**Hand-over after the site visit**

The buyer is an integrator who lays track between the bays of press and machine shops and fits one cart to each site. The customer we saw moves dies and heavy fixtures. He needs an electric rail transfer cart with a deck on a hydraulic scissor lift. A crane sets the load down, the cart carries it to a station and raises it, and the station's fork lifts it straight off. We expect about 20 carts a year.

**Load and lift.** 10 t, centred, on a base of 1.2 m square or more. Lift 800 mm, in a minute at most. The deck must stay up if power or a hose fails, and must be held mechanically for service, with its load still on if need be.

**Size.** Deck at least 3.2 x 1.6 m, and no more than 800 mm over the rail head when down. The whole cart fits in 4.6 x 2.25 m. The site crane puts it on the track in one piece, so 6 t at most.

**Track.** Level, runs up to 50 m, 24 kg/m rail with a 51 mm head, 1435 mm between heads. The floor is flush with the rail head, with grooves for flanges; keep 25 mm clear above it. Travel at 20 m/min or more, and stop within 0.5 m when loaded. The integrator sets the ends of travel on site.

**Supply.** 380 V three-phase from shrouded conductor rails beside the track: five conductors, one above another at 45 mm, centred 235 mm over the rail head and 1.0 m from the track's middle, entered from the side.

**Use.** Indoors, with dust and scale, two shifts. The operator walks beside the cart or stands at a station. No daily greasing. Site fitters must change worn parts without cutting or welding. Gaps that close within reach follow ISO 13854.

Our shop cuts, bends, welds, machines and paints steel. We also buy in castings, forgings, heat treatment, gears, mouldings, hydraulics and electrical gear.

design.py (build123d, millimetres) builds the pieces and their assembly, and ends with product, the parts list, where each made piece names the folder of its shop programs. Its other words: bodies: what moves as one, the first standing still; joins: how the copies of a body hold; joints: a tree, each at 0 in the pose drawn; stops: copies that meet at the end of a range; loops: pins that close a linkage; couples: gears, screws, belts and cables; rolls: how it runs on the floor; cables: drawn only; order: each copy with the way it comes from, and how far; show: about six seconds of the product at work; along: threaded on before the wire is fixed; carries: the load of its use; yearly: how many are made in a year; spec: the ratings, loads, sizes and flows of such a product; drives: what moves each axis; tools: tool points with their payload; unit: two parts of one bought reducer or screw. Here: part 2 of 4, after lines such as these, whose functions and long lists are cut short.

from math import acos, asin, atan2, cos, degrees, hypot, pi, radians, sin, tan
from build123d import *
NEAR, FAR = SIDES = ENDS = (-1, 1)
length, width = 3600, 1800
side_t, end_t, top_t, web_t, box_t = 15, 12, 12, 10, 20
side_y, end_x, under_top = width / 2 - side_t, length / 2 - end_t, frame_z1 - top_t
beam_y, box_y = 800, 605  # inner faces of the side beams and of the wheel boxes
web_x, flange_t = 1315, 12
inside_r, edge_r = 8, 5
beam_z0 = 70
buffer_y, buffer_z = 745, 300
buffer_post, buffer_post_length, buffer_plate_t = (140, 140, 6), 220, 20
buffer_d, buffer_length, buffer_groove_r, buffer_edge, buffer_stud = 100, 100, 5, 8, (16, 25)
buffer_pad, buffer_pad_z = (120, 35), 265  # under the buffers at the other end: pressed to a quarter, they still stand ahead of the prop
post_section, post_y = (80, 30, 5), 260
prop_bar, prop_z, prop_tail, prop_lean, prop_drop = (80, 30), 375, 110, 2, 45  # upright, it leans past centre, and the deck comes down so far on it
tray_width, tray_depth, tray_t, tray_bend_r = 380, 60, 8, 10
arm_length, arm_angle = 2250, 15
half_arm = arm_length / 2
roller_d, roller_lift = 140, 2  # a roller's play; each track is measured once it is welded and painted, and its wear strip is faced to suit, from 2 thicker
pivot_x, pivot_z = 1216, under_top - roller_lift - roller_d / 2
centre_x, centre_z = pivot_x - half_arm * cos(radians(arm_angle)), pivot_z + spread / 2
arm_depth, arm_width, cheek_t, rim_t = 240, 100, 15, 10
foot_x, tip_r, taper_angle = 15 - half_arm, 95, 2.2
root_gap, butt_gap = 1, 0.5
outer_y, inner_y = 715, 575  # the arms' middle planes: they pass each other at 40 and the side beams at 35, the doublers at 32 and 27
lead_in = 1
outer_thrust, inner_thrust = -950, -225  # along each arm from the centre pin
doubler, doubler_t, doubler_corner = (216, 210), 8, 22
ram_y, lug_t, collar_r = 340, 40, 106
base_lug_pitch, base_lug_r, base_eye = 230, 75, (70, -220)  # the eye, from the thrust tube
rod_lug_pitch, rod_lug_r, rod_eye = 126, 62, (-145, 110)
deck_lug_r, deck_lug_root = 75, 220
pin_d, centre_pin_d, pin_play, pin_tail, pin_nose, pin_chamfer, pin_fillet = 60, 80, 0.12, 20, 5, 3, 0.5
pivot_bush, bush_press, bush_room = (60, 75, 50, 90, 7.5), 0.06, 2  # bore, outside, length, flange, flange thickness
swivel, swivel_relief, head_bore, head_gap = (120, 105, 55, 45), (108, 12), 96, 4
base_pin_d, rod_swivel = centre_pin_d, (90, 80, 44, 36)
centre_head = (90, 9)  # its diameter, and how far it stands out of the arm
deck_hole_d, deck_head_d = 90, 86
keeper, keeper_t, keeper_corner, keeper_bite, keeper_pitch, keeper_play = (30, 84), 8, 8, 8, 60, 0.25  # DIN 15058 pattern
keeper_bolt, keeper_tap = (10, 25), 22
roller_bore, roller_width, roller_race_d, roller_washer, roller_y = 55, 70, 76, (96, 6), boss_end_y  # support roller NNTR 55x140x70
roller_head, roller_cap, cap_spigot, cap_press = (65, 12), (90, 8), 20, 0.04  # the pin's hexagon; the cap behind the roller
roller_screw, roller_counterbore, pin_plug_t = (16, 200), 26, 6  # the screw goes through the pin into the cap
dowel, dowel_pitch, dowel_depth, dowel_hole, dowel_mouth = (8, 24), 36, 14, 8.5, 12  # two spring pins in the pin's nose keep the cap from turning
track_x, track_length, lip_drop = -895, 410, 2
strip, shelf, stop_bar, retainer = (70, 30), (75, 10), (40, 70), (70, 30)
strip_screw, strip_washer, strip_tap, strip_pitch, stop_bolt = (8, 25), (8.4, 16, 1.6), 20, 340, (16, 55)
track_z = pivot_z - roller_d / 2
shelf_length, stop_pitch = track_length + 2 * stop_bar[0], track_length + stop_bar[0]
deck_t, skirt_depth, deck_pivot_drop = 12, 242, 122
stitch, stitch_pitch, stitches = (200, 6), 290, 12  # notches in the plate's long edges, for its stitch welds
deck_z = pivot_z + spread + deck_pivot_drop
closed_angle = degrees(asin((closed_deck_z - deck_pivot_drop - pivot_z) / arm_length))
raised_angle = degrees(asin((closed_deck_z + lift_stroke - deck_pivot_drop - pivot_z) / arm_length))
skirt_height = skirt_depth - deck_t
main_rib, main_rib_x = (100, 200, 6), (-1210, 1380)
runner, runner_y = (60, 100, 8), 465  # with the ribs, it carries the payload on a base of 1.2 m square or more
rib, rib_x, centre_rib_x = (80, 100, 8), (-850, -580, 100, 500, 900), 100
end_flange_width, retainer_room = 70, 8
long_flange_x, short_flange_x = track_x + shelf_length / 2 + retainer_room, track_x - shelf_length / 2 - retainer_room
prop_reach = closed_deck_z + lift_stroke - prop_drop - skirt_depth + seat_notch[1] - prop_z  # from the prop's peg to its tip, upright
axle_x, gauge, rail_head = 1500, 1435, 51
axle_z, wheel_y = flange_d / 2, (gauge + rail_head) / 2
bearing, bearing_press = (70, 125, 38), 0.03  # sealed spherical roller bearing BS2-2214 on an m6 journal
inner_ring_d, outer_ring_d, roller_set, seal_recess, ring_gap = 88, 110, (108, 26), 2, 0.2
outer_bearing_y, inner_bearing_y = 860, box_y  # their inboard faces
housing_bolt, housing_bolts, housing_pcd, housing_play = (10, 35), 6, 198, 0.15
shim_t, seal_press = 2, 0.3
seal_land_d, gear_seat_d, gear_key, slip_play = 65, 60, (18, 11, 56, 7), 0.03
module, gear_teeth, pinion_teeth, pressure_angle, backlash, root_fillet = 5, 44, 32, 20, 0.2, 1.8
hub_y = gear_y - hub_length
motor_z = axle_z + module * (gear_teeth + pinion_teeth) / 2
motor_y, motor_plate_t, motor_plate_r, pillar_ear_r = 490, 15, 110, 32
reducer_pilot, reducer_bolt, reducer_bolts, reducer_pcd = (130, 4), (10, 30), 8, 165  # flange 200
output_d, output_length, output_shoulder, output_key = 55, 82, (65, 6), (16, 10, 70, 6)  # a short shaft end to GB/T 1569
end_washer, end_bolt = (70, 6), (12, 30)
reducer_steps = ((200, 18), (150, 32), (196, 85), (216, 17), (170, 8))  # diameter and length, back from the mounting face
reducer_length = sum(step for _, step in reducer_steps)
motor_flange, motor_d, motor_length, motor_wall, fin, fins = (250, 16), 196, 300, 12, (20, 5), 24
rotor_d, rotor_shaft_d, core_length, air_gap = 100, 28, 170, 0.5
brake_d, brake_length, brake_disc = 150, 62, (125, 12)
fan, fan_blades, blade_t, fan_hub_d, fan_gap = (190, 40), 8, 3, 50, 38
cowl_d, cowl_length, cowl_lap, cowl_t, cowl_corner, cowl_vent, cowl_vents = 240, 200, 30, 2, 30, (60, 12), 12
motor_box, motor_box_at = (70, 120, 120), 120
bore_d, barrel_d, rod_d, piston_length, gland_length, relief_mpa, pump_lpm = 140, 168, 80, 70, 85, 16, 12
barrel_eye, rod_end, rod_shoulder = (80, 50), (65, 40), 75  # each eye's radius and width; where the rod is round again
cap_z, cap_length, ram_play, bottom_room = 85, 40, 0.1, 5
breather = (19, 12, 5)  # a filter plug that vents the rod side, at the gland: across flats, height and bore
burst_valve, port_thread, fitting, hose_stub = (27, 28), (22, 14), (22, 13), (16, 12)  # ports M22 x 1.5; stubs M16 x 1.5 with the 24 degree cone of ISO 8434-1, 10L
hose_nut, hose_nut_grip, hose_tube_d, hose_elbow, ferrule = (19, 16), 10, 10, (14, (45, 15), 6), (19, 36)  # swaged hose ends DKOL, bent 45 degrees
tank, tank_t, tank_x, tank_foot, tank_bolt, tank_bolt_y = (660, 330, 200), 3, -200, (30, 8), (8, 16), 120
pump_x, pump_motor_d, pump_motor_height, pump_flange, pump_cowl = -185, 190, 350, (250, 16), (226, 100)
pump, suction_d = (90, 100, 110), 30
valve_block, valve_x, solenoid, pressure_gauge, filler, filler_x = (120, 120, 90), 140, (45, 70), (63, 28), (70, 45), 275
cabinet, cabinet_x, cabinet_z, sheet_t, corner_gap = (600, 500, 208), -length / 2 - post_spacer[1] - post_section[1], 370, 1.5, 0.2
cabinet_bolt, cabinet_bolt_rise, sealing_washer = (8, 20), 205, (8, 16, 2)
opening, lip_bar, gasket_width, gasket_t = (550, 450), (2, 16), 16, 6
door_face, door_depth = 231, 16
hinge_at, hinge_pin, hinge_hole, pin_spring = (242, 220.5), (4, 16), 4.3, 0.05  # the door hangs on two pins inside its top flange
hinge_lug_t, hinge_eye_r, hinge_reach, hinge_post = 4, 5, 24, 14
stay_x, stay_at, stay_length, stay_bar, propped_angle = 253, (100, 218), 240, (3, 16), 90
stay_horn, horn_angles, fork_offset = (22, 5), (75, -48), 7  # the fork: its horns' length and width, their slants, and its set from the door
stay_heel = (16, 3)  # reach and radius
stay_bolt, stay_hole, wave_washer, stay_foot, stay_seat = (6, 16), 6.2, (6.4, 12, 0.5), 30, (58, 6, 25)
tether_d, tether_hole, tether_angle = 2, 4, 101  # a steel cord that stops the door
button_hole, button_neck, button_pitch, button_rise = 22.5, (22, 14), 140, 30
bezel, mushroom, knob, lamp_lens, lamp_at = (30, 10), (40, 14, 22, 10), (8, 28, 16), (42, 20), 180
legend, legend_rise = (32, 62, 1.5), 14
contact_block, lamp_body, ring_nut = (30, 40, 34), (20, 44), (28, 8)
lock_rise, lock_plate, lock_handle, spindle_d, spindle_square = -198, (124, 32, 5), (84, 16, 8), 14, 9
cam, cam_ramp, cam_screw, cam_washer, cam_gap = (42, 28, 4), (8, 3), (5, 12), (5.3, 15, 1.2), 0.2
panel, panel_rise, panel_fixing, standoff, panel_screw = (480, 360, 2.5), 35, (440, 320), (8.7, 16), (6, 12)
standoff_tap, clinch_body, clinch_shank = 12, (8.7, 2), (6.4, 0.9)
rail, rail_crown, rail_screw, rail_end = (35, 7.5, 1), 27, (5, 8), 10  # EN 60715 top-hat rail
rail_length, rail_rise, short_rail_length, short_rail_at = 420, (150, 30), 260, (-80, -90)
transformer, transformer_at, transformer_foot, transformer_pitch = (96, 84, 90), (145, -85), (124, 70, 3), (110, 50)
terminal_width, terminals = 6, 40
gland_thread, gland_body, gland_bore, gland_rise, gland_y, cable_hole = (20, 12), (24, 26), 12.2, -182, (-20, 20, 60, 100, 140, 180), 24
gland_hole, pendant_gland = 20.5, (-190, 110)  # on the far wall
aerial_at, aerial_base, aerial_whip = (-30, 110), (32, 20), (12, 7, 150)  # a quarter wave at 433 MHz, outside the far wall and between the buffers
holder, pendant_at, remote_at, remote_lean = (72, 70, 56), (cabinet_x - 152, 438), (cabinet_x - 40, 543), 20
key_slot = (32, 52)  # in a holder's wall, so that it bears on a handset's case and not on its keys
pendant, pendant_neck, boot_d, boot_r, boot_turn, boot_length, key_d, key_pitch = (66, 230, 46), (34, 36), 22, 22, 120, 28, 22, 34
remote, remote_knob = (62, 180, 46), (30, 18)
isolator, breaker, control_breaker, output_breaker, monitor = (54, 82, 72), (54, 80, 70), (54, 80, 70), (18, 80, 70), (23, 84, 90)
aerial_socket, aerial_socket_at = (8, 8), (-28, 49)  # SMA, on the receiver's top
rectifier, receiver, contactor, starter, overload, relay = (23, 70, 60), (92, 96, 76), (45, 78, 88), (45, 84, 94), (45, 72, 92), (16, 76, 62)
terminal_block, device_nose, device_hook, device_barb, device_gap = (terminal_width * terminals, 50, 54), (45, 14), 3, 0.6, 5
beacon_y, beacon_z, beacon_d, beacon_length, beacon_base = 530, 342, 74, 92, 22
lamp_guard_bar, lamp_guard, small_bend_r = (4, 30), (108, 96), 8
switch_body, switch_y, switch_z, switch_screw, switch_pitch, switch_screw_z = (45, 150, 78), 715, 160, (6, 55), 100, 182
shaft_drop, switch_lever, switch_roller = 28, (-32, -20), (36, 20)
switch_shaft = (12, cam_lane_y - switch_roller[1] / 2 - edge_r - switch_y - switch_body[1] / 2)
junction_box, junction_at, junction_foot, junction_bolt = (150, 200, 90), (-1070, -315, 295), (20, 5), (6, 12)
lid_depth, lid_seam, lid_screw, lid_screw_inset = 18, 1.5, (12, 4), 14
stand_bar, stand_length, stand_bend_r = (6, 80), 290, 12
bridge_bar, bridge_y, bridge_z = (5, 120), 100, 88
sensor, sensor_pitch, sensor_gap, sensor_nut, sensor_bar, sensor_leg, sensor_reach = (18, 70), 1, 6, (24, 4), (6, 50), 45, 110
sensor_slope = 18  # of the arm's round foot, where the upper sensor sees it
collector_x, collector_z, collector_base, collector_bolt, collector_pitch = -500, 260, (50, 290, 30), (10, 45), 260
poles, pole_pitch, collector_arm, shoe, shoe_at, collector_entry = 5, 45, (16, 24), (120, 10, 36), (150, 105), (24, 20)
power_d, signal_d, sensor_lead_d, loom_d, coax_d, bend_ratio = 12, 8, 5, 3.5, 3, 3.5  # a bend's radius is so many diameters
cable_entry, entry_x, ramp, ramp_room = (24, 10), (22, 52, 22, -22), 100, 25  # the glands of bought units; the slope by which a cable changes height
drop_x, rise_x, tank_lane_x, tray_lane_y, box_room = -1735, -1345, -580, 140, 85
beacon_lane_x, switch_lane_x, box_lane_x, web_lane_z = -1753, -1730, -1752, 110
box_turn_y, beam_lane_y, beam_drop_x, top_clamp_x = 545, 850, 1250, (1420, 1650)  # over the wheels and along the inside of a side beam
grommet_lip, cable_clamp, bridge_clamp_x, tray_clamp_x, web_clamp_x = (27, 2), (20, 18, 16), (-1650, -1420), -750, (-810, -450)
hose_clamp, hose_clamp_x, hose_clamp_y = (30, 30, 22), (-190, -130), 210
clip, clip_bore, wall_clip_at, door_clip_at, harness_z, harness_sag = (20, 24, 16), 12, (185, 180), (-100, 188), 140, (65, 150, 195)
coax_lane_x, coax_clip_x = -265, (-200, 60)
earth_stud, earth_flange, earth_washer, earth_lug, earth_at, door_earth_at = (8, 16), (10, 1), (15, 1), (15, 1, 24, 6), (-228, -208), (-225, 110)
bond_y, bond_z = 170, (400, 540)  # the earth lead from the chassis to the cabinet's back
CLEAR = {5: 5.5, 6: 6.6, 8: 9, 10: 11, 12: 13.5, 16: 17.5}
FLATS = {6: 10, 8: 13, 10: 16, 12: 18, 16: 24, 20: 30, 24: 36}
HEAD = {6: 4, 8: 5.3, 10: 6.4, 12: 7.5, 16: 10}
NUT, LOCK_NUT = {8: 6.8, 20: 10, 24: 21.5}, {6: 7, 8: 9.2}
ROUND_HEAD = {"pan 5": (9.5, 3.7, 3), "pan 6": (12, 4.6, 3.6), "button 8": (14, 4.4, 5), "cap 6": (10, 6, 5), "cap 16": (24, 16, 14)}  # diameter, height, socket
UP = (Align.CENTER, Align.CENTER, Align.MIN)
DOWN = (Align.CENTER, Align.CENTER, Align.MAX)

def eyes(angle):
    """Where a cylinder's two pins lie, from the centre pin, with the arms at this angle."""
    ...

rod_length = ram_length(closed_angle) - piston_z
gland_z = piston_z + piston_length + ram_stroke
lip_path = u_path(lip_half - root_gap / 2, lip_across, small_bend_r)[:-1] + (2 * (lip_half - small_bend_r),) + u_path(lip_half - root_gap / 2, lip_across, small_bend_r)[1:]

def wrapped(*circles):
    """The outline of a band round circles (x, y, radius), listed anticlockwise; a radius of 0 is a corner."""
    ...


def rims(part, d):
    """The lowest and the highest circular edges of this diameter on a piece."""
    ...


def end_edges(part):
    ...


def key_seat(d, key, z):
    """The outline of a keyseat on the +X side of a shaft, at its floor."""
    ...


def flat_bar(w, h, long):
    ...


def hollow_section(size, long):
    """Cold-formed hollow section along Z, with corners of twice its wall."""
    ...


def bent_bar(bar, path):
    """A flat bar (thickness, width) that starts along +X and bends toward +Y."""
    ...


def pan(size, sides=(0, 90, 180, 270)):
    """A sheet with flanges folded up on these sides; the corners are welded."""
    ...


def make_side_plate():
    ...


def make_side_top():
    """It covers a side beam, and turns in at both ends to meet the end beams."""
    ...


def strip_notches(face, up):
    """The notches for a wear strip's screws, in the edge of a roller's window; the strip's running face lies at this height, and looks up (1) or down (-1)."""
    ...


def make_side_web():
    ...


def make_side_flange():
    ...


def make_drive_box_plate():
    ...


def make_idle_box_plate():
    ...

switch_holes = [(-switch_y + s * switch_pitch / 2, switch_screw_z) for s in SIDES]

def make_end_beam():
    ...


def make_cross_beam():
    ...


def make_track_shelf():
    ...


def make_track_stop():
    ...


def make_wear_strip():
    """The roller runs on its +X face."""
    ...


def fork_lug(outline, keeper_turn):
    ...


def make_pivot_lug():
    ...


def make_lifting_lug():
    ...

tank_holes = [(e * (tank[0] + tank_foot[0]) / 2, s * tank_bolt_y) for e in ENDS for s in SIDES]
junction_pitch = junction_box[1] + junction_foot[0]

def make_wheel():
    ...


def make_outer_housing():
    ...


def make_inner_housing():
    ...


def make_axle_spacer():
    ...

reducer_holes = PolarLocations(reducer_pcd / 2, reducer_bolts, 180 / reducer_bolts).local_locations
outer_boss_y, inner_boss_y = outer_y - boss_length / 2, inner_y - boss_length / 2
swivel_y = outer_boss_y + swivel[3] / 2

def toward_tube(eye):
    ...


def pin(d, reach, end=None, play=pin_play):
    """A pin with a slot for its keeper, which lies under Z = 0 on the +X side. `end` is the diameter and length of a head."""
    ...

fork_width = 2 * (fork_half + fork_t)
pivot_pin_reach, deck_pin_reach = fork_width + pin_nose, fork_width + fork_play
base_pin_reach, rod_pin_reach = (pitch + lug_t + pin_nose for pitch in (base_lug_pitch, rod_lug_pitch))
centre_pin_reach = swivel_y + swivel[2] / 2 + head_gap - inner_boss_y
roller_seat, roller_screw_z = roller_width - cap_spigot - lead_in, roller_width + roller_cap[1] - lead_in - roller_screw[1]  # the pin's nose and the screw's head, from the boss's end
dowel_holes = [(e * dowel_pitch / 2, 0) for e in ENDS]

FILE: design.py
def make_deck_pin():
    return pin(pin_d, deck_pin_reach, (deck_head_d, side_y - (outer_y - fork_width / 2) - deck_pin_reach))


def make_centre_pin():
    return pin(centre_pin_d, centre_pin_reach, (centre_head[0], outer_y + arm_width / 2 + centre_head[1] - inner_boss_y - centre_pin_reach), slip_play)


def roller_pin(boss_y):
    """It slides through boss and roller from inboard, until its dowels, which lie in line with two corners of its head, enter the cap.
    A spanner on the head then holds the cap, and the screw in the pin's bore draws it up and clamps the roller's race to the boss. Z = 0 is under its head."""
    shank = roller_y - boss_y + roller_seat
    with BuildPart() as bolt:
        Cone(roller_head[0] / 2 - lead_in, roller_head[0] / 2 - lead_in + roller_head[1], roller_head[1], align=DOWN)
        extrude(hexagon(roller_head[0]), amount=-roller_head[1], mode=Mode.INTERSECT)
        Cylinder((roller_bore - slip_play) / 2, shank, align=UP)
        chamfer(bolt.edges().sort_by(Axis.Z)[-1], lead_in)
        Hole(CLEAR[roller_screw[0]] / 2)
        with Locations((0, 0, roller_y - boss_y + roller_screw_z)):
            Cylinder(roller_counterbore / 2, shank, align=DOWN, mode=Mode.SUBTRACT)
        with Locations(*[(*at, shank) for at in dowel_holes]):
            Hole(dowel[0] / 2, dowel_depth)
            with Locations((0, 0, -dowel_depth)):
                Cone(0, dowel[0] / 2, 0.3 * dowel[0], align=DOWN, mode=Mode.SUBTRACT)
    return bolt.part


def make_lower_roller_pin():
    return roller_pin(outer_boss_y)


def make_upper_roller_pin():
    return roller_pin(inner_boss_y)


def make_roller_cap():
    """Its spigot is pressed into the race, so that it goes into the track with the roller. It is laid there with its dowel holes along the arm."""
    with BuildPart() as cap:
        Cylinder(roller_cap[0] / 2, roller_cap[1], align=UP)
        Cylinder((roller_bore + cap_press) / 2, cap_spigot, align=DOWN)
        chamfer(end_edges(cap), lead_in)
        Hole(roller_screw[0] / 2)
        with Locations(*[Pos(*at, -cap_spigot) * Rot(180, 0, 0) for at in dowel_holes]):
            CounterSinkHole(dowel_hole / 2, dowel_mouth / 2, counter_sink_angle=90)
    return cap.part


def make_base_pin():
    return pin(base_pin_d, base_pin_reach, play=slip_play)


def make_rod_pin():
    return pin(pin_d, rod_pin_reach, play=slip_play)


def make_keeper():
    with BuildPart() as plate:
        with BuildSketch():
            RectangleRounded(*keeper, keeper_corner)
        extrude(amount=keeper_t / 2, both=True)
        with GridLocations(0, keeper_pitch, 1, 2):
            Hole(CLEAR[keeper_bolt[0]] / 2)
    return plate.part


# ---------------------------------------------------------------- Deck (heights from its top)

def make_deck_plate():
    with BuildPart() as plate:
        with BuildSketch():
            Rectangle(length, width)
            with GridLocations(stitch_pitch, width, stitches, 2):
                RectangleRounded(stitch[0], 2 * stitch[1], edge_r, mode=Mode.SUBTRACT)
        extrude(amount=deck_t / 2, both=True)
    return plate.part


def make_side_skirt():
    with BuildPart() as plate:
        with Locations((0, -deck_t)):
            Box(length, skirt_height, side_t, align=(Align.CENTER, Align.MAX, Align.CENTER))
        with Locations((pivot_x, -deck_pivot_drop)):  # the deck pin goes in here
            Hole(deck_hole_d / 2)
    return plate.part


def make_end_skirt():
    return flat_bar(2 * side_y, skirt_height, end_t)


deck_track_z = roller_d / 2 - deck_pivot_drop


def make_deck_web():
    start, end = main_rib_x[0] + main_rib[0] / 2, pivot_x - deck_lug_root / 2
    with BuildPart() as plate:
        with BuildSketch():
            with Locations((start, -deck_t)):
                Rectangle(end - start, skirt_height - flange_t, align=(Align.MIN, Align.MAX))
            with Locations((track_x, deck_track_z + lip_drop)):  # the roller's window
                RectangleRounded(track_length, skirt_depth, inside_r, align=(Align.CENTER, Align.MAX), mode=Mode.SUBTRACT)
            add(strip_notches(deck_track_z, -1), mode=Mode.SUBTRACT)
        extrude(amount=web_t / 2, both=True)
    return plate.part


def make_long_flange():
    return flat_bar(side_y - beam_y, flange_t, end_x - long_flange_x)


def make_short_flange():
    return flat_bar(side_y - beam_y, flange_t, end_x + short_flange_x)


def make_end_flange():
    return flat_bar(end_flange_width, flange_t, 2 * beam_y)


def make_main_rib():
    return hollow_section(main_rib, 2 * side_y)


runner_length = main_rib_x[1] - main_rib_x[0] - main_rib[0]
rib_length, short_rib_length = 2 * runner_y - runner[0], beam_y - runner_y - runner[0] / 2


def make_runner():
    return hollow_section(runner, runner_length)


def make_rib():
    return hollow_section(rib, rib_length)


def make_short_rib():
    return hollow_section(rib, short_rib_length)


def make_deck_lug():
    top = deck_pivot_drop - deck_t
    return fork_lug(wrapped((0, 0, deck_lug_r), (deck_lug_root / 2, top, 0), (-deck_lug_root / 2, top, 0)), 270)


def make_retainer():
    with BuildPart() as bar:
        Box(*retainer, shelf_length)
        with Locations(Plane.XZ):
            with GridLocations(0, stop_pitch, 1, 2):
                Hole(CLEAR[stop_bolt[0]] / 2)
    return bar.part


# ---------------------------------------------------------------- Cabinet

cabinet_holes = [(s * post_y, e * cabinet_bolt_rise) for s in SIDES for e in ENDS]
panel_holes = [(s * panel_fixing[0] / 2, panel_rise + e * panel_fixing[1] / 2) for s in SIDES for e in ENDS]
gland_holes = [(-y, gland_rise) for y in gland_y]
button_holes = [(k * button_pitch, button_rise) for k in (-1, 0, 1)]
rails = [(0, rail_rise[0], rail_length), (0, rail_rise[1], rail_length), (*short_rail_at, short_rail_length)]
rail_holes = [(x + s * (long / 2 - rail_end), y) for x, y, long in rails for s in SIDES]
transformer_holes = [(transformer_at[0] + s * transformer_pitch[0] / 2, transformer_at[1] + e * transformer_pitch[1] / 2) for s in SIDES for e in ENDS]
door_hinge_z = door_face - hinge_at[1]


def make_cabinet():
    with BuildPart() as box:
        add(pan(cabinet))
        for holes, d in ((cabinet_holes, CLEAR[cabinet_bolt[0]]), (panel_holes, standoff[0]), (gland_holes, gland_hole)):
            with Locations(*holes):
                Hole(d / 2, 2 * sheet_t)
        with Locations(Pos(0, cabinet[1] / 2, lamp_at) * Rot(90, 0, 0)):
            Hole(button_hole / 2, 2 * sheet_t)
        with Locations(*[Pos(-cabinet[0] / 2, *at) * Rot(0, 90, 0) for at in (pendant_gland, aerial_at)]):
            Hole(gland_hole / 2, 2 * sheet_t)
    return box.part


def make_cabinet_rim():
    with BuildPart() as frame:
        with BuildSketch():
            Rectangle(*cabinet[:2])
            RectangleRounded(*opening, small_bend_r - lip_bar[0] / 2, mode=Mode.SUBTRACT)
        extrude(amount=sheet_t / 2, both=True)
    return frame.part


def make_cabinet_lip():
    """It stands round the opening and presses into the door's gasket."""
    return bent_bar(lip_bar, lip_path)


def make_door():
    with BuildPart() as door:
        add(pan((*cabinet[:2], door_depth)))
        with Locations(*button_holes, (0, lock_rise)):
            Hole(button_hole / 2)
        with Locations(Pos(0, hinge_at[0], door_hinge_z) * Rot(0, 90, 0)):
            Hole(hinge_hole / 2)
    return door.part


def make_hinge_lug():
    """A post on the cabinet's rim, with an arm that the door's top flange swings round."""
    with BuildPart() as lug:
        with BuildSketch() as outline:
            with Locations((-hinge_reach / 2, 0)):
                SlotCenterToCenter(hinge_reach, 2 * hinge_eye_r)
            with Locations((-hinge_reach - hinge_eye_r, 0)):
                Rectangle(hinge_post, hinge_at[1] - cabinet[2] - sheet_t, align=(Align.MIN, Align.MAX))
            fillet(outline.vertices().sort_by_distance((hinge_post - hinge_reach - hinge_eye_r, -hinge_eye_r))[0], bush_room)
        extrude(amount=hinge_lug_t / 2, both=True)
        Hole(hinge_pin[0] / 2)
    return lug.part


def stay_pivot(angle):
    """Its height and depth in the cabinet, with the door so far open."""
    return Vector(hinge_at) + (Vector(stay_at) - Vector(hinge_at)).rotate(Axis.Z, -angle)


stay_room = door_face - sheet_t - stay_at[1]
stay_slant = degrees(asin((stay_pivot(propped_angle).Y - cabinet[2]) / hypot(stay_length, fork_offset)))
seat_top = stay_pivot(propped_angle).X - hypot(stay_length, fork_offset) * cos(radians(stay_slant))
stay_set = propped_angle + stay_slant - degrees(atan2(fork_offset, stay_length))
fork_root = Vector(-stay_length, -fork_offset)
horn_tips = [fork_root + Vector(-stay_horn[0], 0).rotate(Axis.Z, slant) for slant in horn_angles]


def make_door_stay():
    """It swings down from the open door until its heel meets the door; the door is then let down, and the fork takes the seat's front edge."""
    (upper, lower), neck, half = horn_tips, 2 * stay_horn[0] - stay_length, stay_bar[1] / 2
    heel = Vector(stay_heel[0], 0).rotate(Axis.Z, degrees(asin((stay_room - stay_heel[1]) / stay_heel[0])) - stay_set)
    with BuildPart() as stay:
        with BuildSketch():
            Polygon(fork_root, upper, upper + (stay_horn[1], 0), (neck, -half), (0, -half), (0, half), (neck, half), lower + (stay_horn[1], 0), lower, align=None)
            add(wrapped((0, 0, half), (heel.X, heel.Y, stay_heel[1])))
        extrude(amount=stay_bar[0] / 2, both=True)
        Hole(stay_hole / 2)
    return stay.part


stay_lug_z = stay_bar[0] + wave_washer[2]


def make_stay_lug():
    with BuildPart() as lug:
        extrude(wrapped((0, 0, stay_bar[1] / 2), (stay_foot / 2, stay_room, 0), (-stay_foot / 2, stay_room, 0)), amount=stay_bar[0] / 2, both=True)
        Hole(stay_hole / 2)
    return lug.part


tether_z = stay_x + stay_lug_z - (cabinet[0] - stay_seat[0]) / 2 + sheet_t


def make_stay_seat():
    """The near one bears the stay, and the far one has the tether in its hole."""
    with BuildPart() as seat:
        Box(stay_seat[2], stay_seat[1], stay_seat[0])
        with Locations(Pos(0, 0, tether_z) * Rot(90, 0, 0)):
            Hole(tether_hole / 2)
    return seat.part


def make_door_gasket():
    with BuildPart() as gasket:
        with BuildSketch():
            Rectangle(opening[0] + gasket_width, opening[1] + gasket_width)
            Rectangle(opening[0] - gasket_width, opening[1] - gasket_width, mode=Mode.SUBTRACT)
        extrude(amount=gasket_t / 2, both=True)
    return gasket.part


def make_panel():
    with BuildPart() as plate:
        with Locations((0, panel_rise)):
            Box(*panel)
        with Locations(*panel_holes):
            Hole(CLEAR[panel_screw[0]] / 2)
        with Locations(*rail_holes, *transformer_holes):
            Hole(clinch_shank[0] / 2)
    return plate.part


def holder_slot():
    with BuildSketch() as slot:
        with Locations((0, holder[1] / 2)):
            RectangleRounded(key_slot[0], 2 * key_slot[1], inside_r)
    return slot.sketch


def make_holder():
    with BuildPart() as pocket:
        add(pan(holder, (0, 180, 270)))
        extrude(holder_slot(), amount=sheet_t, mode=Mode.SUBTRACT)
    return pocket.part


# ---------------------------------------------------------------- Bought: fasteners, keys, bearings, seals

def hexagon(flats):
    with BuildSketch() as sketch:
        RegularPolygon(flats / 2, 6, major_radius=False)
    return sketch.sketch


def make_bolt(size):
    with BuildPart() as bolt:
        extrude(hexagon(FLATS[size[0]]), amount=HEAD[size[0]])
        Cylinder(size[0] / 2, size[1], align=DOWN)
    return bolt.part


def make_screw(kind, size):
    d, high, socket = ROUND_HEAD[f"{kind} {size[0]}"]
    with BuildPart() as screw:
        Cylinder(d / 2, high, align=UP)
        fillet(screw.edges().sort_by(Axis.Z)[-1], high / (8 if kind == "cap" else 1.5))
        Cylinder(size[0] / 2, size[1], align=DOWN)
        extrude(Plane.XY.offset(high) * hexagon(socket), amount=-high / 2, mode=Mode.SUBTRACT)
    return screw.part


def make_nut(d, flats, high):
    with BuildPart() as nut:
        extrude(hexagon(flats), amount=high)
        Hole(d / 2)
    return nut.part


def make_ring(bore, d, high):
    with BuildPart() as ring:
        Cylinder(d / 2, high, align=UP)
        Hole(bore / 2)
    return ring.part


def make_lock_nut(d):
    with BuildPart() as nut:
        extrude(hexagon(FLATS[d]), amount=0.75 * LOCK_NUT[d])
        Cylinder(FLATS[d] / 2 - lead_in / 2, LOCK_NUT[d], align=UP)
        Hole(d / 2)
    return nut.part


def make_clinch_nut():
    with BuildPart() as nut:
        Cylinder(clinch_body[0] / 2, clinch_body[1], align=UP)
        Cylinder(clinch_shank[0] / 2, clinch_shank[1], align=DOWN)
        Hole(rail_screw[0] / 2)
    return nut.part


def make_standoff():
    with BuildPart() as post:
        Cylinder(standoff[0] / 2, standoff[1], align=DOWN)
        Hole(panel_screw[0] / 2, standoff_tap)
    return post.part


def make_spring_pin(size):
    with BuildPart() as roll:
        Cylinder((size[0] + pin_spring) / 2, size[1], align=DOWN)
        Hole(size[0] / 3)
    return roll.part


def make_key(d, key):
    with BuildPart() as bar:
        extrude(key_seat(d, key, 0), amount=key[1])
    return bar.part


def make_bush(size):
    bore, d, long, flange_diameter, flange_thickness = size
    with BuildPart() as bush:
        Cylinder((d + bush_press) / 2, long - flange_thickness, align=UP)
        Cylinder(flange_diameter / 2, flange_thickness, align=DOWN)
        Hole(bore / 2)
    return bush.part


def make_inner_ring():
    """With its two rows of rollers as one band"""
    with BuildPart() as ring:
        Cylinder(inner_ring_d / 2, bearing[2], align=UP)
        with Locations((0, 0, bearing[2] / 2)):
            Cylinder(roller_set[0] / 2, roller_set[1])
        Hole(bearing[0] / 2)
    return ring.part


def make_outer_ring():
    with BuildPart() as ring:
        add(make_ring(inner_ring_d + ring_gap, bearing[1], bearing[2]))
        with Locations((0, 0, bearing[2] / 2)):
            Cylinder((roller_set[0] + ring_gap) / 2, roller_set[1] + ring_gap, mode=Mode.SUBTRACT)
        with Locations((0, 0, 0), (0, 0, bearing[2])):
            Hole(outer_ring_d / 2, seal_recess)
    return ring.part


def make_swivel_ball(size, bore):
    with BuildPart() as ring:
        Sphere(size[1] / 2)
        Cylinder(size[1], size[2], mode=Mode.INTERSECT)
        Hole(bore / 2)
    return ring.part


def make_swivel_ring():
    with BuildPart() as ring:
        Cylinder((swivel[0] + bearing_press) / 2, swivel[3])
        Sphere((swivel[1] + ring_gap) / 2, mode=Mode.SUBTRACT)
    return ring.part


def make_roller_race():
    """A support roller's inner ring, with its two side washers."""
    with BuildPart() as race:
        Cylinder(roller_race_d / 2, roller_width, align=UP)
        with Locations((0, 0, 0), (0, 0, roller_width - roller_washer[1])):
            Cylinder(roller_washer[0] / 2, roller_washer[1], align=UP)
        Hole(roller_bore / 2)
        chamfer(rims(race, roller_bore), lead_in)
    return race.part


def make_roller():
    with BuildPart() as roller:
        with Locations((0, 0, roller_width / 2)):
            Cylinder(roller_d / 2, roller_width - 2 * lead_in)
        chamfer(end_edges(roller), pin_chamfer)
        Hole((roller_race_d + ring_gap) / 2)
        with Locations((0, 0, 0), (0, 0, roller_width)):
            Hole((roller_washer[0] + ring_gap) / 2, roller_washer[1] + ring_gap / 2)
    return roller.part


def make_end_cover(d, t):
    with BuildPart() as cover:
        Cylinder((d + seal_press) / 2, t, align=DOWN)
        with Locations((0, 0, -t)):
            Hole(d / 2 - seal_recess, t - seal_recess)
    return cover.part


def make_buffer():
    with BuildPart() as buffer:
        Cylinder(buffer_d / 2, buffer_length, align=UP)
        fillet(buffer.edges().sort_by(Axis.Z)[-1], buffer_edge)
        with Locations(*[(0, 0, k * buffer_length / 3) for k in (1, 2)]):
            Torus(buffer_d / 2, buffer_groove_r, mode=Mode.SUBTRACT)
        Cylinder(buffer_stud[0] / 2, buffer_stud[1], align=DOWN)
    return buffer.part


# ---------------------------------------------------------------- Bought: gear motor (Z = 0 is its mounting face)

frame_end = -reducer_length - motor_length
core_z = -reducer_length - motor_length / 2
fan_z = frame_end - brake_length - fan_gap
output_end = output_shoulder[1] + output_length
motor_entry = Pos(motor_d / 2 + motor_box[0] / 2, -motor_box[1] / 2, -reducer_length - motor_box_at) * Rot(90, 0, 0)
pump_entry = Pos(tray_lane_y, 0, motor_box[2] / 2 - motor_box_at)
box_entries = [Pos(x, s * junction_box[1] / 2, junction_box[2] / 2) * Rot(-90 * s, 0, 0) for s, x in zip((FAR, FAR, NEAR, NEAR), entry_x)]


def cable_entries(*places):
    with Locations(*places):
        Cylinder(cable_entry[0] / 2, cable_entry[1], align=UP)


def make_reducer_case():
    with BuildPart() as case:
        Cylinder((reducer_pilot[0] - housing_play) / 2, reducer_pilot[1], align=UP)
        z = 0
        for d, step in reducer_steps:
            with Locations((0, 0, z)):
                Cylinder(d / 2, step, align=DOWN)
            z -= step
        fillet(rims(case, reducer_steps[2][0])[-1], buffer_edge)
        Hole((output_shoulder[0] + ring_gap) / 2)
        with Locations(*reducer_holes):
            Hole(reducer_bolt[0] / 2, reducer_steps[0][1])
    return case.part


def make_output_shaft():
    with BuildPart() as shaft:
        with Locations((0, 0, output_shoulder[1])):
            Cylinder(output_shoulder[0] / 2, output_shoulder[1] + reducer_length / 2, align=DOWN)
        Cylinder((output_d - slip_play) / 2, output_end, align=UP)
        extrude(key_seat(output_d, output_key, output_end - output_length / 2), amount=output_key[1], mode=Mode.SUBTRACT)
        with Locations((0, 0, output_end)):
            Hole(end_bolt[0] / 2, end_bolt[1])
        with Locations((0, 0, -reducer_length / 2)):
            Hole((rotor_shaft_d + ring_gap) / 2, rotor_shaft_d)
    return shaft.part


def finned_frame(d, long, flange_size):
    """A motor's ribbed frame, from its flange at Z = 0 along -Z."""
    with BuildPart() as frame:
        Cylinder(flange_size[0] / 2, flange_size[1], align=DOWN)
        Cylinder(d / 2, long, align=DOWN)
        with Locations((0, 0, -2 * flange_size[1])):
            with PolarLocations(d / 2, fins):
                Box(2 * fin[0] - root_gap, fin[1], long - 2 * flange_size[1], align=DOWN)
    return frame.part


def make_motor_frame():
    with BuildPart() as frame:
        with Locations((0, 0, -reducer_length)):
            add(finned_frame(motor_d, motor_length, motor_flange))
        with Locations((motor_d / 2 - motor_wall / 2, 0, -reducer_length - motor_box_at)):
            Box(*motor_box, align=(Align.MIN, Align.CENTER, Align.CENTER))
        cable_entries(motor_entry)
        with Locations((0, 0, core_z)):
            Cylinder(motor_d / 2 - motor_wall, motor_length - 4 * motor_wall, mode=Mode.SUBTRACT)
        Hole((rotor_shaft_d + ring_gap) / 2, -frame_end)
    return frame.part


def make_motor_stator():
    with BuildPart() as stator:
        with Locations((0, 0, core_z)):
            Cylinder(motor_d / 2 - motor_wall, core_length)
            Cylinder(motor_d / 2 - 2 * motor_wall, core_length + 5 * motor_wall)
            Hole(rotor_d / 2 + air_gap)
    return stator.part


def make_motor_rotor():
    start = rotor_shaft_d - reducer_length / 2 - ring_gap
    with BuildPart() as rotor:
        with Locations((0, 0, start)):
            Cylinder(rotor_shaft_d / 2, start - fan_z + fan[1], align=DOWN)
        with Locations((0, 0, core_z)):
            Cylinder(rotor_d / 2, core_length)
    return rotor.part


def make_brake_magnet():
    with BuildPart() as magnet:
        Cylinder(brake_d / 2, brake_length, align=DOWN)
        Hole(brake_disc[0] / 2 + bush_room, brake_disc[1] + air_gap)
        Hole(rotor_shaft_d / 2 + bush_room)
    return magnet.part


def make_motor_fan():
    """A radial fan: it draws through the cowl's slots and blows outward, along the motor's ribs."""
    with BuildPart() as wheel:
        Cylinder(fan[0] / 2, blade_t, align=DOWN)
        Cylinder(fan_hub_d / 2, fan[1], align=DOWN)
        with PolarLocations(fan[0] / 4, fan_blades):
            Box(fan[0] / 2 - blade_t, blade_t, fan[1], align=DOWN)
        Hole(rotor_shaft_d / 2)
    return wheel.part


def cowl(d, long):
    """A fan cowl, open at Z = 0, with slots in its end."""
    with BuildPart() as shell:
        Cylinder(d / 2, long, align=DOWN)
        fillet(shell.edges().sort_by(Axis.Z)[0], cowl_corner)
        offset(amount=-cowl_t, openings=shell.faces().sort_by(Axis.Z)[-1])
        with BuildSketch(Plane.XY.offset(-long)):
            with PolarLocations(d / 2 - cowl_corner - cowl_vent[0] / 2, cowl_vents):
                SlotOverall(*cowl_vent)
        extrude(amount=cowl_t, mode=Mode.SUBTRACT)
    return shell.part


def make_fan_cowl():
    return cowl(cowl_d, cowl_length)


# ---------------------------------------------------------------- Bought: hydraulics

PORT = Pos(barrel_d / 2 - bush_room, 0, cap_z + cap_length / 2) * Rot(0, 90, 0)
VENT = Pos(barrel_d / 2 - bush_room, 0, gland_z) * Rot(0, 90, 0)


def make_burst_valve():
    with BuildPart() as valve:
        extrude(hexagon(burst_valve[0]), amount=burst_valve[1])
        Cylinder(hose_stub[0] / 2, burst_valve[1] + hose_stub[1], align=UP)
        threaded_stem(port_thread)
    return valve.part


elbow_turn, elbow_r = hose_elbow[1]
FERRULE = Pos(elbow_r, 0, hose_elbow[0]) * Rot(0, elbow_turn, 0) * Pos(-elbow_r, 0, hose_elbow[2])


def make_hose_end():
    """Z = 0 is the end of the stub that its swivel nut screws on; it bends toward +X."""
    with BuildPart() as end:
        with BuildLine(Plane.XZ):
            Line((0, 0), (0, hose_elbow[0]))
            bend = JernArc((0, hose_elbow[0]), (0, 1), elbow_r, -elbow_turn)
            Line(bend @ 1, bend @ 1 + (bend % 1) * hose_elbow[2])
        with BuildSketch():
            Circle(hose_tube_d / 2)
        sweep()
        extrude(Plane.XY.offset(-hose_nut_grip) * hexagon(hose_nut[0]), amount=hose_nut[1])
        Cylinder(hose_stub[0] / 2, hose_nut_grip, align=DOWN, mode=Mode.SUBTRACT)
        with Locations(FERRULE):
            Cylinder(ferrule[0] / 2, ferrule[1], align=UP)
    return end.part


def cylinder_eye(size, bearing_size, root, root_z):
    """A flat eye about Y on a root of this width, with the outer ring of its spherical bearing as one with it"""
    with BuildPart() as eye:
        with BuildSketch(Plane.XZ):
            Circle(size[0])
            with Locations((0, root_z / 2)):
                Rectangle(root, abs(root_z))
        extrude(amount=size[1] / 2, both=True)
        Sphere((bearing_size[1] + ring_gap) / 2, rotation=(90, 0, 0), mode=Mode.SUBTRACT)
    return eye.part

def make_cylinder_barrel():
    """Z runs from the base pin to the rod; the port and the breather are on +X."""
    with BuildPart() as barrel:
        add(cylinder_eye(barrel_eye, swivel, bore_d, cap_z))
        with Locations((0, 0, cap_z)):
            Cylinder(barrel_d / 2, gland_z + gland_length - cap_z, align=UP)
        with Locations(PORT):
            Cylinder(cap_length / 2 - bush_room, bush_room, align=UP, mode=Mode.SUBTRACT)
            Hole(port_thread[0] / 2, port_thread[1])
        extrude(VENT * hexagon(breather[0]), amount=breather[1])
        with Locations(VENT):
            Hole(breather[2] / 2, (barrel_d - rod_d) / 4)
        with Locations((0, 0, cap_z + cap_length)):
            Cylinder(bore_d / 2, gland_z - cap_z - cap_length, align=UP, mode=Mode.SUBTRACT)
            Cylinder((rod_d + ram_play) / 2, rod_length, align=UP, mode=Mode.SUBTRACT)
    return barrel.part


def make_piston_rod():
    """Z = 0 is its eye."""
    with BuildPart() as rod:
        add(cylinder_eye(rod_end, rod_swivel, rod_end[0], -rod_shoulder))
        with Locations((0, 0, -rod_shoulder)):
            Cylinder(rod_d / 2, rod_length - rod_shoulder, align=DOWN)
        with Locations((0, 0, -rod_length)):
            Cylinder((bore_d - ram_play) / 2, piston_length, align=UP)
    return rod.part


def make_oil_tank():
    with BuildPart() as box:
        Box(*tank, align=UP)
        Box(tank[0] + 2 * tank_foot[0], tank[1], tank_foot[1], align=UP)
        with Locations((0, 0, tank_t)):
            Box(*[size - 2 * tank_t for size in tank], align=UP, mode=Mode.SUBTRACT)
        with Locations((filler_x, 0, tank[2])):
            Cylinder(filler[0] / 2, filler[1], align=UP)
        with Locations((pump_x, 0, tank[2])):
            Hole(pump_motor_d / 2, 2 * tank_t)
        with Locations(*tank_holes):
            Hole(CLEAR[tank_bolt[0]] / 2)
    return box.part


def make_pump_motor():
    """It stands on the tank's lid: Z points down into the tank."""
    with BuildPart() as motor:
        add(finned_frame(pump_motor_d, pump_motor_height - pump_cowl[1], pump_flange))
        with Locations((0, 0, pump_cowl[1] - pump_motor_height)):
            Cylinder(pump_cowl[0] / 2, pump_cowl[1], align=DOWN)
        fillet(motor.edges().sort_by(Axis.Z)[0], cowl_corner)
        with Locations((pump_motor_d / 2 - motor_wall / 2, 0, -motor_box_at)):
            Box(*motor_box, align=(Align.MIN, Align.CENTER, Align.CENTER))
        cable_entries(pump_entry)
    return motor.part


def make_gear_pump():
    with BuildPart() as body:
        Cylinder(pump_motor_d / 2 - bush_room, pump_flange[1], align=UP)
        Box(*pump, align=UP)
        Cylinder(suction_d / 2, tank[2] - suction_d, align=UP)
    return body.part


stub_y = valve_block[1] / 2 + fitting[1] + hose_stub[1]


def make_valve_block():
    """Relief, check and lowering valves, the flow regulator and a gauge."""
    with BuildPart() as block:
        Box(*valve_block, align=UP)
        with Locations((0, 0, valve_block[2] / 2)):
            Cylinder(fitting[0] / 2, valve_block[1] + 2 * fitting[1], rotation=(90, 0, 0))
            Cylinder(hose_stub[0] / 2, 2 * stub_y, rotation=(90, 0, 0))
            with Locations(Plane.YZ.offset(valve_block[0] / 2)):
                Cylinder(solenoid[0] / 2, solenoid[1] / 2, align=UP)
            with Locations(Plane.YZ.offset(-valve_block[0] / 2)):
                Cylinder(pressure_gauge[0] / 2, pressure_gauge[1], align=DOWN)
    return block.part


# ---------------------------------------------------------------- Bought: electrics

def threaded_stem(size):
    Cylinder(size[0] / 2, size[1], align=DOWN)


def make_beacon():
    with BuildPart() as lamp:
        Cylinder(beacon_d / 2, beacon_length, align=UP)
        fillet(lamp.edges().sort_by(Axis.Z)[-1], buffer_edge)
        Cylinder(beacon_d / 2 + bush_room, beacon_base, align=UP)
        threaded_stem(gland_thread)
    return lamp.part


def make_switch_body():
    with BuildPart() as body:
        Box(*switch_body, align=(Align.MIN, Align.CENTER, Align.CENTER))
        fillet(body.edges().filter_by(Axis.X), edge_r)
        with Locations(Plane.YZ):
            with Locations(*[(y + switch_y, z - switch_z) for y, z in switch_holes]):
                Hole(CLEAR[switch_screw[0]] / 2)
    return body.part


def make_switch_lever():
    with BuildPart() as lever:
        Cylinder(switch_shaft[0] / 2, switch_shaft[1], align=UP)
        extrude(Plane.XY.offset(switch_shaft[1]) * wrapped((0, 0, switch_shaft[0]), (*switch_lever, switch_shaft[0] / 2)), amount=edge_r, dir=(0, 0, 1))
        with Locations((*switch_lever, switch_shaft[1] + edge_r)):
            Cylinder(switch_roller[0] / 2, switch_roller[1], align=UP)
            with Locations((0, 0, switch_roller[1])):
                Cylinder(switch_shaft[0] / 2, bush_room, align=UP)
    return lever.part


def make_junction_box():
    with BuildPart() as box:
        Box(*junction_box, align=UP)
        fillet(box.edges().filter_by(Axis.Z), inside_r)
        with BuildSketch(Plane.XY.offset(junction_box[2] - lid_depth)):  # the lid's seam
            Rectangle(*junction_box[:2])
            RectangleRounded(junction_box[0] - 2 * lid_seam, junction_box[1] - 2 * lid_seam, inside_r - lid_seam, mode=Mode.SUBTRACT)
        extrude(amount=lid_seam, mode=Mode.SUBTRACT)
        with Locations((0, 0, junction_box[2])):  # and its sunk screws
            with GridLocations(junction_box[0] - 2 * lid_screw_inset, junction_box[1] - 2 * lid_screw_inset, 2, 2):
                Hole(lid_screw[0] / 2, lid_screw[1])
        Box(stand_bar[1] / 2, junction_box[1] + 2 * junction_foot[0], junction_foot[1], align=UP)
        cable_entries(*box_entries)
        with GridLocations(0, junction_pitch, 1, 2):
            Hole(CLEAR[junction_bolt[0]] / 2)
    return box.part


def make_sensor():
    with BuildPart() as barrel:
        threaded_stem(sensor)
    return barrel.part


def make_collector():
    """Five sprung, insulated arms, three for the phases and two for earth, press their shoes sideways into the shrouded conductor rails."""
    with BuildPart() as unit:
        Box(*collector_base, align=UP)
        Cylinder(collector_entry[0] / 2, collector_entry[1], align=DOWN)
        for y in ((k - (poles - 1) / 2) * pole_pitch for k in range(poles)):
            arm = wrapped((0, collector_base[2], collector_arm[1] / 2), (shoe_at[0], shoe_at[1] - shoe[2] / 2, collector_arm[1] / 2))
            extrude(Plane.XZ.offset(y) * arm, amount=collector_arm[0] / 2, both=True)
            with Locations((shoe_at[0], y, shoe_at[1])):
                Box(*shoe)
        with GridLocations(0, collector_pitch, 1, 2):
            Hole(CLEAR[collector_bolt[0]] / 2)
    return unit.part


def make_aerial():
    with BuildPart() as whip:
        Cylinder(aerial_base[0] / 2, aerial_base[1], align=UP)
        fillet(whip.edges().sort_by(Axis.Z)[-1], edge_r)
        with Locations((0, 0, aerial_base[1])):
            Cone(aerial_whip[0] / 2, aerial_whip[1] / 2, aerial_whip[2], align=UP)
        fillet(whip.edges().sort_by(Axis.Z)[-1], 3 * lead_in)
        threaded_stem(gland_thread)
    return whip.part


def make_gland():
    with BuildPart() as gland:
        extrude(hexagon(gland_body[0]), amount=edge_r)
        Cylinder(gland_body[0] / 2 - lead_in / 2, gland_body[1], align=UP)
        fillet(gland.edges().group_by(Axis.Z)[-1], 3 * lead_in)
        threaded_stem(gland_thread)
        Hole(gland_bore / 2)
    return gland.part


def operator(d, high):
    """The head of a 22 mm panel device."""
    with BuildPart() as head:
        Cylinder(d / 2, high, align=UP)
        fillet(head.edges().sort_by(Axis.Z)[-1], high / 4)
        threaded_stem(button_neck)
    return head.part


def make_start_button():
    with BuildPart() as button:
        add(operator(*bezel))
        Cylinder(button_neck[0] / 2, bezel[1] + bush_room, align=UP)
    return button.part


def make_stop_button():
    with BuildPart() as button:
        add(operator(*bezel))
        Cylinder(mushroom[2] / 2, bezel[1] + mushroom[3], align=UP)
        with Locations((0, 0, bezel[1] + mushroom[3])):
            Cylinder(mushroom[0] / 2, mushroom[1], align=UP)
        fillet(button.edges().sort_by(Axis.Z)[-1], edge_r)
    return button.part


def make_selector():
    with BuildPart() as switch:
        add(operator(*bezel))
        Box(knob[0], knob[1], bezel[1] + knob[2], align=UP)
    return switch.part


def make_power_lamp():
    with BuildPart() as lamp:
        add(operator(*lamp_lens))
        Cylinder(lamp_body[0] / 2, lamp_body[1], align=DOWN)
    return lamp.part


def make_legend_plate():
    with BuildPart() as plate:
        with Locations((0, legend_rise)):
            Box(*legend, align=UP)
        Hole(button_hole / 2)
    return plate.part


def make_contact_block():
    with BuildPart() as block:
        Cylinder(ring_nut[0] / 2, button_neck[1], align=DOWN)
        with Locations((0, 0, -button_neck[1])):
            Box(*contact_block, align=DOWN)
        Hole(button_neck[0] / 2, button_neck[1])
    return block.part


cam_depth = door_face - cabinet[2] + cam_gap


def make_lock_body():
    with BuildPart() as body:
        with BuildSketch():
            RectangleRounded(*lock_plate[:2], inside_r)
        extrude(amount=lock_plate[2])
        threaded_stem(button_neck)
        Hole((spindle_d + ring_gap) / 2)
    return body.part


def make_lock_handle():
    with BuildPart() as handle:
        with Locations((0, 0, lock_plate[2])):
            Box(*lock_handle, align=UP)
            Cylinder(spindle_d / 2, lock_plate[2] + cam_depth, align=DOWN)
        Box(spindle_square, spindle_square, cam_depth + cam[2], align=DOWN)
        with Locations((0, 0, -cam_depth - cam[2])):
            Hole(cam_screw[0] / 2, cam_screw[1] + bush_room)
    return handle.part


def make_lock_cam():
    with BuildPart() as tongue:
        with BuildSketch():
            with Locations((0, cam[1] / 2)):
                Rectangle(cam[1], cam[0] + cam[1] / 2, align=(Align.CENTER, Align.MAX))
            Rectangle(spindle_square, spindle_square, mode=Mode.SUBTRACT)
        extrude(amount=-cam[2])
        face = tongue.faces().sort_by(Axis.Z)[-1]
        chamfer(face.outer_wire().edges(), *cam_ramp, reference=face)
    return tongue.part


def make_rail(long):
    with BuildPart() as hat:
        with BuildSketch(Plane.YZ):
            Rectangle(rail_crown, rail[1], align=(Align.CENTER, Align.MIN))
            with Locations((0, rail[1] - rail[2] / 2)):
                Rectangle(rail[0], rail[2])
            with Locations((0, rail[2])):
                Rectangle(rail_crown - 2 * rail[2], rail[1], align=(Align.CENTER, Align.MIN), mode=Mode.SUBTRACT)
        extrude(amount=long / 2, both=True)
        with GridLocations(long - 2 * rail_end, 0, 2, 1):
            Hole(CLEAR[rail_screw[0]] / 2)
    return hat.part


def make_device(size, ways):
    """Switchgear that clips on a rail, with two rows of terminals; Z = 0 is the rail's face."""
    with BuildPart() as device:
        with Locations((0, 0, -device_hook)):
            Box(size[0], size[1], size[2] - device_nose[1] + device_hook, align=UP)
        Box(size[0], min(device_nose[0], size[1] / 2), size[2], align=UP)
        Box(size[0], rail[0], rail[2], align=DOWN, mode=Mode.SUBTRACT)
        Box(size[0], rail[0] - 2 * device_barb, device_hook, align=DOWN, mode=Mode.SUBTRACT)
        with Locations((0, 0, size[2] - device_nose[1])):
            with GridLocations(size[0] / ways, size[1] - device_nose[1], ways, 2):
                Hole(terminal_width / 3, device_hook)
    return device.part


SOCKET = Pos(aerial_socket_at[0], receiver[1] / 2, aerial_socket_at[1]) * Rot(-90, 0, 0)


def make_radio_receiver():
    with BuildPart() as radio:
        add(make_device(receiver, 8))
        with Locations(SOCKET):
            Cylinder(aerial_socket[0] / 2, aerial_socket[1], align=UP)
    return radio.part


def make_transformer():
    with BuildPart() as core:
        Box(*transformer_foot, align=UP)
        Box(transformer[0], transformer[1] / 2, transformer[2], align=UP)
        with BuildSketch(Plane.XY.offset(transformer[2] / 5)):
            RectangleRounded(transformer[0] * 2 / 3, transformer[1], inside_r)
        extrude(amount=transformer[2] * 3 / 5)
        with GridLocations(*transformer_pitch, 2, 2):
            Hole(CLEAR[rail_screw[0]] / 2)
    return core.part


lug_z = earth_flange[1] + earth_washer[1]
lug_mouth = Pos(earth_lug[2], 0, lug_z + earth_lug[3] / 2)


def make_earth_stud():
    with BuildPart() as stud:
        Cylinder(earth_flange[0] / 2, earth_flange[1], align=UP)
        Cylinder(earth_stud[0] / 2, earth_stud[1], align=UP)
    return stud.part


def make_earth_lug():
    ring_d, t, long, barrel = earth_lug
    with BuildPart() as lug:
        Cylinder(ring_d / 2, t, align=UP)
        Box(long / 2, barrel, t, align=(Align.MIN, Align.CENTER, Align.MIN))
        with Locations((long, 0, 0)):
            Box(long / 2, barrel, barrel, align=(Align.MAX, Align.CENTER, Align.MIN))
        Hole(CLEAR[earth_stud[0]] / 2)
    return lug.part


def make_clip(size, bore=clip_bore):
    with BuildPart() as block:
        Box(*size, align=UP)
        fillet(block.edges().filter_by(Axis.X).group_by(Axis.Z)[-1], edge_r)
        with Locations(Pos(0, 0, size[2] / 2) * Rot(0, 90, 0)):
            Hole(bore / 2)
    return block.part


def make_grommet(wall):
    with BuildPart() as grommet:
        Cylinder(cable_hole / 2, wall)
        with Locations(*[(0, 0, e * (wall + grommet_lip[1]) / 2) for e in ENDS]):
            Cylinder(grommet_lip[0] / 2, grommet_lip[1])
        Hole(power_d / 2)
    return grommet.part


def handset(size, keys):
    """A hand-held control, standing on Y = 0 with its keys toward -Z."""
    with BuildPart() as case:
        Box(*size, align=(Align.CENTER, Align.MIN, Align.CENTER))
        fillet(case.edges().filter_by(Axis.Y), inside_r)
        with Locations((0, key_pitch * (keys + 1) / 2, -size[2] / 2)):
            with GridLocations(0, key_pitch, 1, keys):
                Cylinder(key_d / 2, device_hook, align=DOWN)
    return case.part


def make_pendant():
    with BuildPart() as case:
        add(handset((pendant[0], pendant[1] - pendant_neck[1], pendant[2]), 5))
        with Locations(Plane.ZX.offset(pendant[1] - pendant_neck[1])):
            Cone(pendant[2] / 2, pendant_neck[0] / 2, pendant_neck[1], align=UP)
    return case.part


def make_pendant_boot():
    with BuildPart() as boot:
        with BuildLine():
            bend = JernArc((0, 0), (0, 1), boot_r, boot_turn)
            Line(bend @ 1, bend @ 1 + (bend % 1) * boot_length)
        with BuildSketch(Plane.XZ):
            Circle(boot_d / 2)
        sweep()
    return boot.part


def make_remote():
    with BuildPart() as case:
        add(handset(remote, 4))
        with Locations(Plane.ZX.offset(remote[1])):
            Cylinder(remote_knob[0] / 2, remote_knob[1], align=UP)
    return case.part


# ---------------------------------------------------------------- Places

def upright(x, y, z, turn=0):
    """X along the rails, Y up, Z to the near side."""
    return Pos(x, y, z) * Rot(90, 0, 0) * Rot(0, 0, turn)


def across(x, y, z, turn=0):
    """X to the far side, Y up, Z along the rails."""
    return Pos(x, y, z) * Location(Plane.YZ) * Rot(0, 0, turn)


def outward(s, x, y, z, turn=0, way=1):
    """Z points outward on side s (inward if way is -1), and X is turned up from the rails by `turn`."""
    return Location(Plane((x, s * y, z), (cos(radians(turn)), 0, sin(radians(turn))), (0, s * way, 0)))


def placed(origin, x, z):
    return Location(Plane(origin, x, z))


OUTER = Pos(centre_x, 0, centre_z) * Rot(0, -arm_angle, 0)
INNER = Pos(centre_x, 0, centre_z) * Rot(0, arm_angle, 0)
DECK = Pos(0, 0, deck_z)
MOTOR = upright(-axle_x, -motor_y, motor_z)
PINION = MOTOR * Rot(0, 0, 180 / pinion_teeth)
TANK = Pos(tank_x, 0, beam_z0 + tray_t)
PUMP = TANK * Pos(pump_x, 0, tank[2]) * Rot(180, 0, 0) * Rot(0, 0, -90)
CABINET = placed((cabinet_x, 0, cabinet_z), (0, -1, 0), (-1, 0, 0))
DOOR = CABINET * Pos(0, 0, door_face)
LOCK = DOOR * Pos(0, lock_rise)
ROOF_LAMP = CABINET * Pos(0, cabinet[1] / 2, lamp_at) * Rot(-90, 0, 0)
PANEL = CABINET * Pos(0, 0, standoff[1] + panel[2])
HINGE = CABINET * Pos(0, *hinge_at) * Location(Plane.YZ)
STAY = CABINET * Pos(stay_x, *stay_at) * Location(Plane.YZ)
seat_z = cabinet[2] - stay_seat[2] / 2
PENDANT_GLAND, AERIAL = (CABINET * Pos(-cabinet[0] / 2, *at) * Rot(0, -90, 0) for at in (pendant_gland, aerial_at))
GLANDS = [CABINET * Pos(at) * Rot(180, 0, 0) for at in gland_holes] + [PENDANT_GLAND]
EARTHS = [CABINET * Pos(*earth_at, sheet_t), DOOR * Pos(*door_earth_at, -sheet_t) * Rot(180, 0, 0),
          placed((-length / 2, bond_y, bond_z[0]), (0, 0, 1), (-1, 0, 0)), placed((cabinet_x, bond_y, bond_z[1]), (0, 0, -1), (1, 0, 0))]
CLAMPS = [*[Pos(x, y, bridge_z + bridge_bar[0] / 2) for x in bridge_clamp_x for y in gland_y[2:5]], *[Pos(tray_clamp_x, s * tray_lane_y, beam_z0 + tray_t) for s in SIDES],
          *[placed((x, -beam_y, web_lane_z), (1, 0, 0), (0, 1, 0)) for x in web_clamp_x],
          *[Pos(e * x, s * beam_lane_y, under_top) * Rot(180, 0, 0) for s, e in ((NEAR, -1), (NEAR, 1), (FAR, -1)) for x in top_clamp_x]]
HOSE_CLAMPS = [Pos(x, s * hose_clamp_y, beam_z0) for s in SIDES for x in hose_clamp_x]
COLLECTOR = outward(FAR, collector_x, width / 2, collector_z)
SWITCHES = [Pos(e * end_x, -switch_y, switch_z) * Rot(0, 0, 90 + e * 90) for e in ENDS]
lever_turn = 180 - 2 * degrees(atan2(-switch_lever[1], -switch_lever[0]))  # the second lever is clamped on its shaft the other way round
BUFFERS = [(-1, buffer_post_length + buffer_plate_t, buffer_z), (1, buffer_pad[1], buffer_pad_z)]  # each pair: its end, how far it stands off, its height
PROP = across(length / 2, 0, prop_z)
prop_stop_y = prop_bar[0] / 2 + (prop_tail - prop_bar[0] / 2) * sin(radians(prop_lean))
prop_seat_y = (prop_bar[0] / 2 - prop_reach) * sin(radians(prop_lean))
CLIPS = [*[CABINET * Pos(x, cabinet[1] / 2 - sheet_t, z) * Rot(90, 0, 0) for x, z in (wall_clip_at, *[(x, aerial_at[1]) for x in coax_clip_x])], DOOR * Pos(*door_clip_at, -sheet_t) * Rot(180, 0, 0)]
HOLDERS = [upright(x, cabinet[0] / 2 + holder[2], z, lean) for (x, z), lean in ((pendant_at, 0), (remote_at, remote_lean))]
HANDSET = Pos(0, 0, (holder[2] + sheet_t + device_hook) / 2)
ARMS = [frame * upright(0, s * y, 0, turn) for frame, y, turn in ((OUTER, outer_y, 0), (INNER, inner_y, 180)) for s in SIDES]
CORNERS = [(s, e) for s in SIDES for e in ENDS]
WHEELS = [outward(s, e * axle_x, wheel_y, axle_z) for s, e in CORNERS]
BEARINGS = [outward(s, e * axle_x, y, axle_z) for y in (outer_bearing_y, inner_bearing_y) for s, e in CORNERS]
HOUSINGS = [outward(s, e * axle_x, inner_bearing_y + bearing[2], axle_z, way=-1) for s, e in CORNERS]
HUBS = [outward(s, -axle_x, hub_y, axle_z) for s in SIDES]
ROLLERS = [frame * outward(s, -half_arm, roller_y, 0) for frame in (OUTER, INNER) for s in SIDES]
PIVOTS = [frame * upright(half_arm, s * y, 0) for frame, y in ((OUTER, outer_y), (INNER, inner_y)) for s in SIDES]
ROLLER_PINS = [frame * outward(s, -half_arm, y, 0) for frame, y in ((OUTER, outer_boss_y), (INNER, inner_boss_y)) for s in SIDES]
SWIVELS = [OUTER * outward(s, 0, swivel_y, 0) for s in SIDES]
DOUBLERS = [frame * outward(s, x, y + (arm_width + doubler_t) / 2, 0) for frame, x, y in ((OUTER, outer_thrust, outer_y), (INNER, inner_thrust, inner_y)) for s in SIDES]
base_at, rod_at = (Vector(centre_x, 0, centre_z) + eye for eye in eyes(arm_angle))
ram_axis = (rod_at - base_at).normalized()
BARRELS, RODS = ([placed(at + Vector(0, s * ram_y, 0), ram_axis.rotate(Axis.Y, 90), ram_axis) for s in SIDES] for at in (base_at, rod_at))
VALVE = TANK * Pos(valve_x, 0, tank[2])
# The hose ends: on the valve block they turn toward the cabinet; on the burst valves they turn up, so that they lie level over the hose floor when the deck is closed
HOSE_ENDS = [VALVE * outward(s, 0, stub_y, valve_block[2] / 2, 180) for s in SIDES] + [at * PORT * Pos(0, 0, burst_valve[1] + hose_stub[1]) * Rot(0, 0, 180) for at in BARRELS]

# The tracks: the chassis pair, then the deck pair. X points to the roller, Y outward, Z along the rails.
TRACKS = [placed((track_x, s * (beam_y + web_t), z - up * strip[1] / 2), (0, 0, up), (s * -up, 0, 0)) for z, up in ((track_z, 1), (deck_z + deck_track_z, -1)) for s in SIDES]

# Every pin: its place, its diameter, and the body that its keeper is bolted to
PINS = {
    "Pivot pin": [(outward(s, pivot_x, inner_y - fork_width / 2, pivot_z, 90), pin_d, "chassis") for s in SIDES],
    "Rod pin": [(INNER * outward(s, inner_thrust + rod_eye[0], ram_y - (rod_lug_pitch + lug_t) / 2, rod_eye[1], toward_tube(rod_eye)), pin_d, "inner frame") for s in SIDES],
    "Base pin": [(OUTER * outward(s, outer_thrust + base_eye[0], ram_y + (base_lug_pitch + lug_t) / 2, base_eye[1], toward_tube(base_eye), -1), base_pin_d, "outer frame") for s in SIDES],
    "Centre pin": [(INNER * outward(s, 0, inner_boss_y, 0, 90), centre_pin_d, "inner frame") for s in SIDES],
    "Deck pin": [(DECK * outward(s, pivot_x, outer_y - fork_width / 2, -deck_pivot_drop, 270), pin_d, "deck") for s in SIDES],
}
KEEPERS = [at * Pos(d / 2 - keeper_bite + keeper[0] / 2, 0, -keeper_t / 2) for pins in PINS.values() for at, d, _ in pins]


def arm_underside(angle, along):
    """A point on the outer arm's lower edge, with the arms at this angle."""
    foot = Vector(pivot_x - arm_length * cos(radians(angle)), 0, pivot_z)
    return foot + Vector(along + half_arm, 0, -arm_depth / 2).rotate(Axis.Y, -angle)


# The outer arm comes within a sensor's reach at each end of the lift: its foot when raised, its middle when closed
raised_foot = (Vector(pivot_x - arm_length * cos(radians(raised_angle)), 0, pivot_z) + Vector(foot_x + half_arm, 0, 0).rotate(Axis.Y, -raised_angle)
               + Vector(0, 0, -arm_depth / 2).rotate(Axis.Y, -sensor_slope))
SENSORS = [Pos(round(at.X), -outer_y, round(at.Z - sensor_gap)) for at in (raised_foot, arm_underside(closed_angle, inner_thrust))]
sensor_seat = -sensor[1] / 2


def in_row(rail_index, sizes):
    """Devices side by side on a rail."""
    x, y, _ = rails[rail_index]
    x -= (sum(size[0] + device_gap for size in sizes) - device_gap) / 2
    for size in sizes:
        yield PANEL * Pos(x + size[0] / 2, y, rail[1])
        x += size[0] + device_gap


top_row, middle_row = [isolator, breaker, breaker, control_breaker, output_breaker, monitor, rectifier, receiver], [contactor] * 4 + [starter] + [overload] * 2 + [relay] * 3
TOP_ROW, MIDDLE_ROW = list(in_row(0, top_row)), list(in_row(1, middle_row))
TERMINALS, = in_row(2, [terminal_block])

if __name__ == "__main__":
    side_plate, side_top, side_web, side_flange = make_side_plate(), make_side_top(), make_side_web(), make_side_flange()
    drive_box_plate, idle_box_plate, end_channel, cross = make_drive_box_plate(), make_idle_box_plate(), make_end_beam(), make_cross_beam()
    track_shelf, track_stop, wear_strip, pivot_lug, lifting_lug = make_track_shelf(), make_track_stop(), make_wear_strip(), make_pivot_lug(), make_lifting_lug()
    wheel, outer_housing, inner_housing, axle_spacer = make_wheel(), make_outer_housing(), make_inner_housing(), make_axle_spacer()
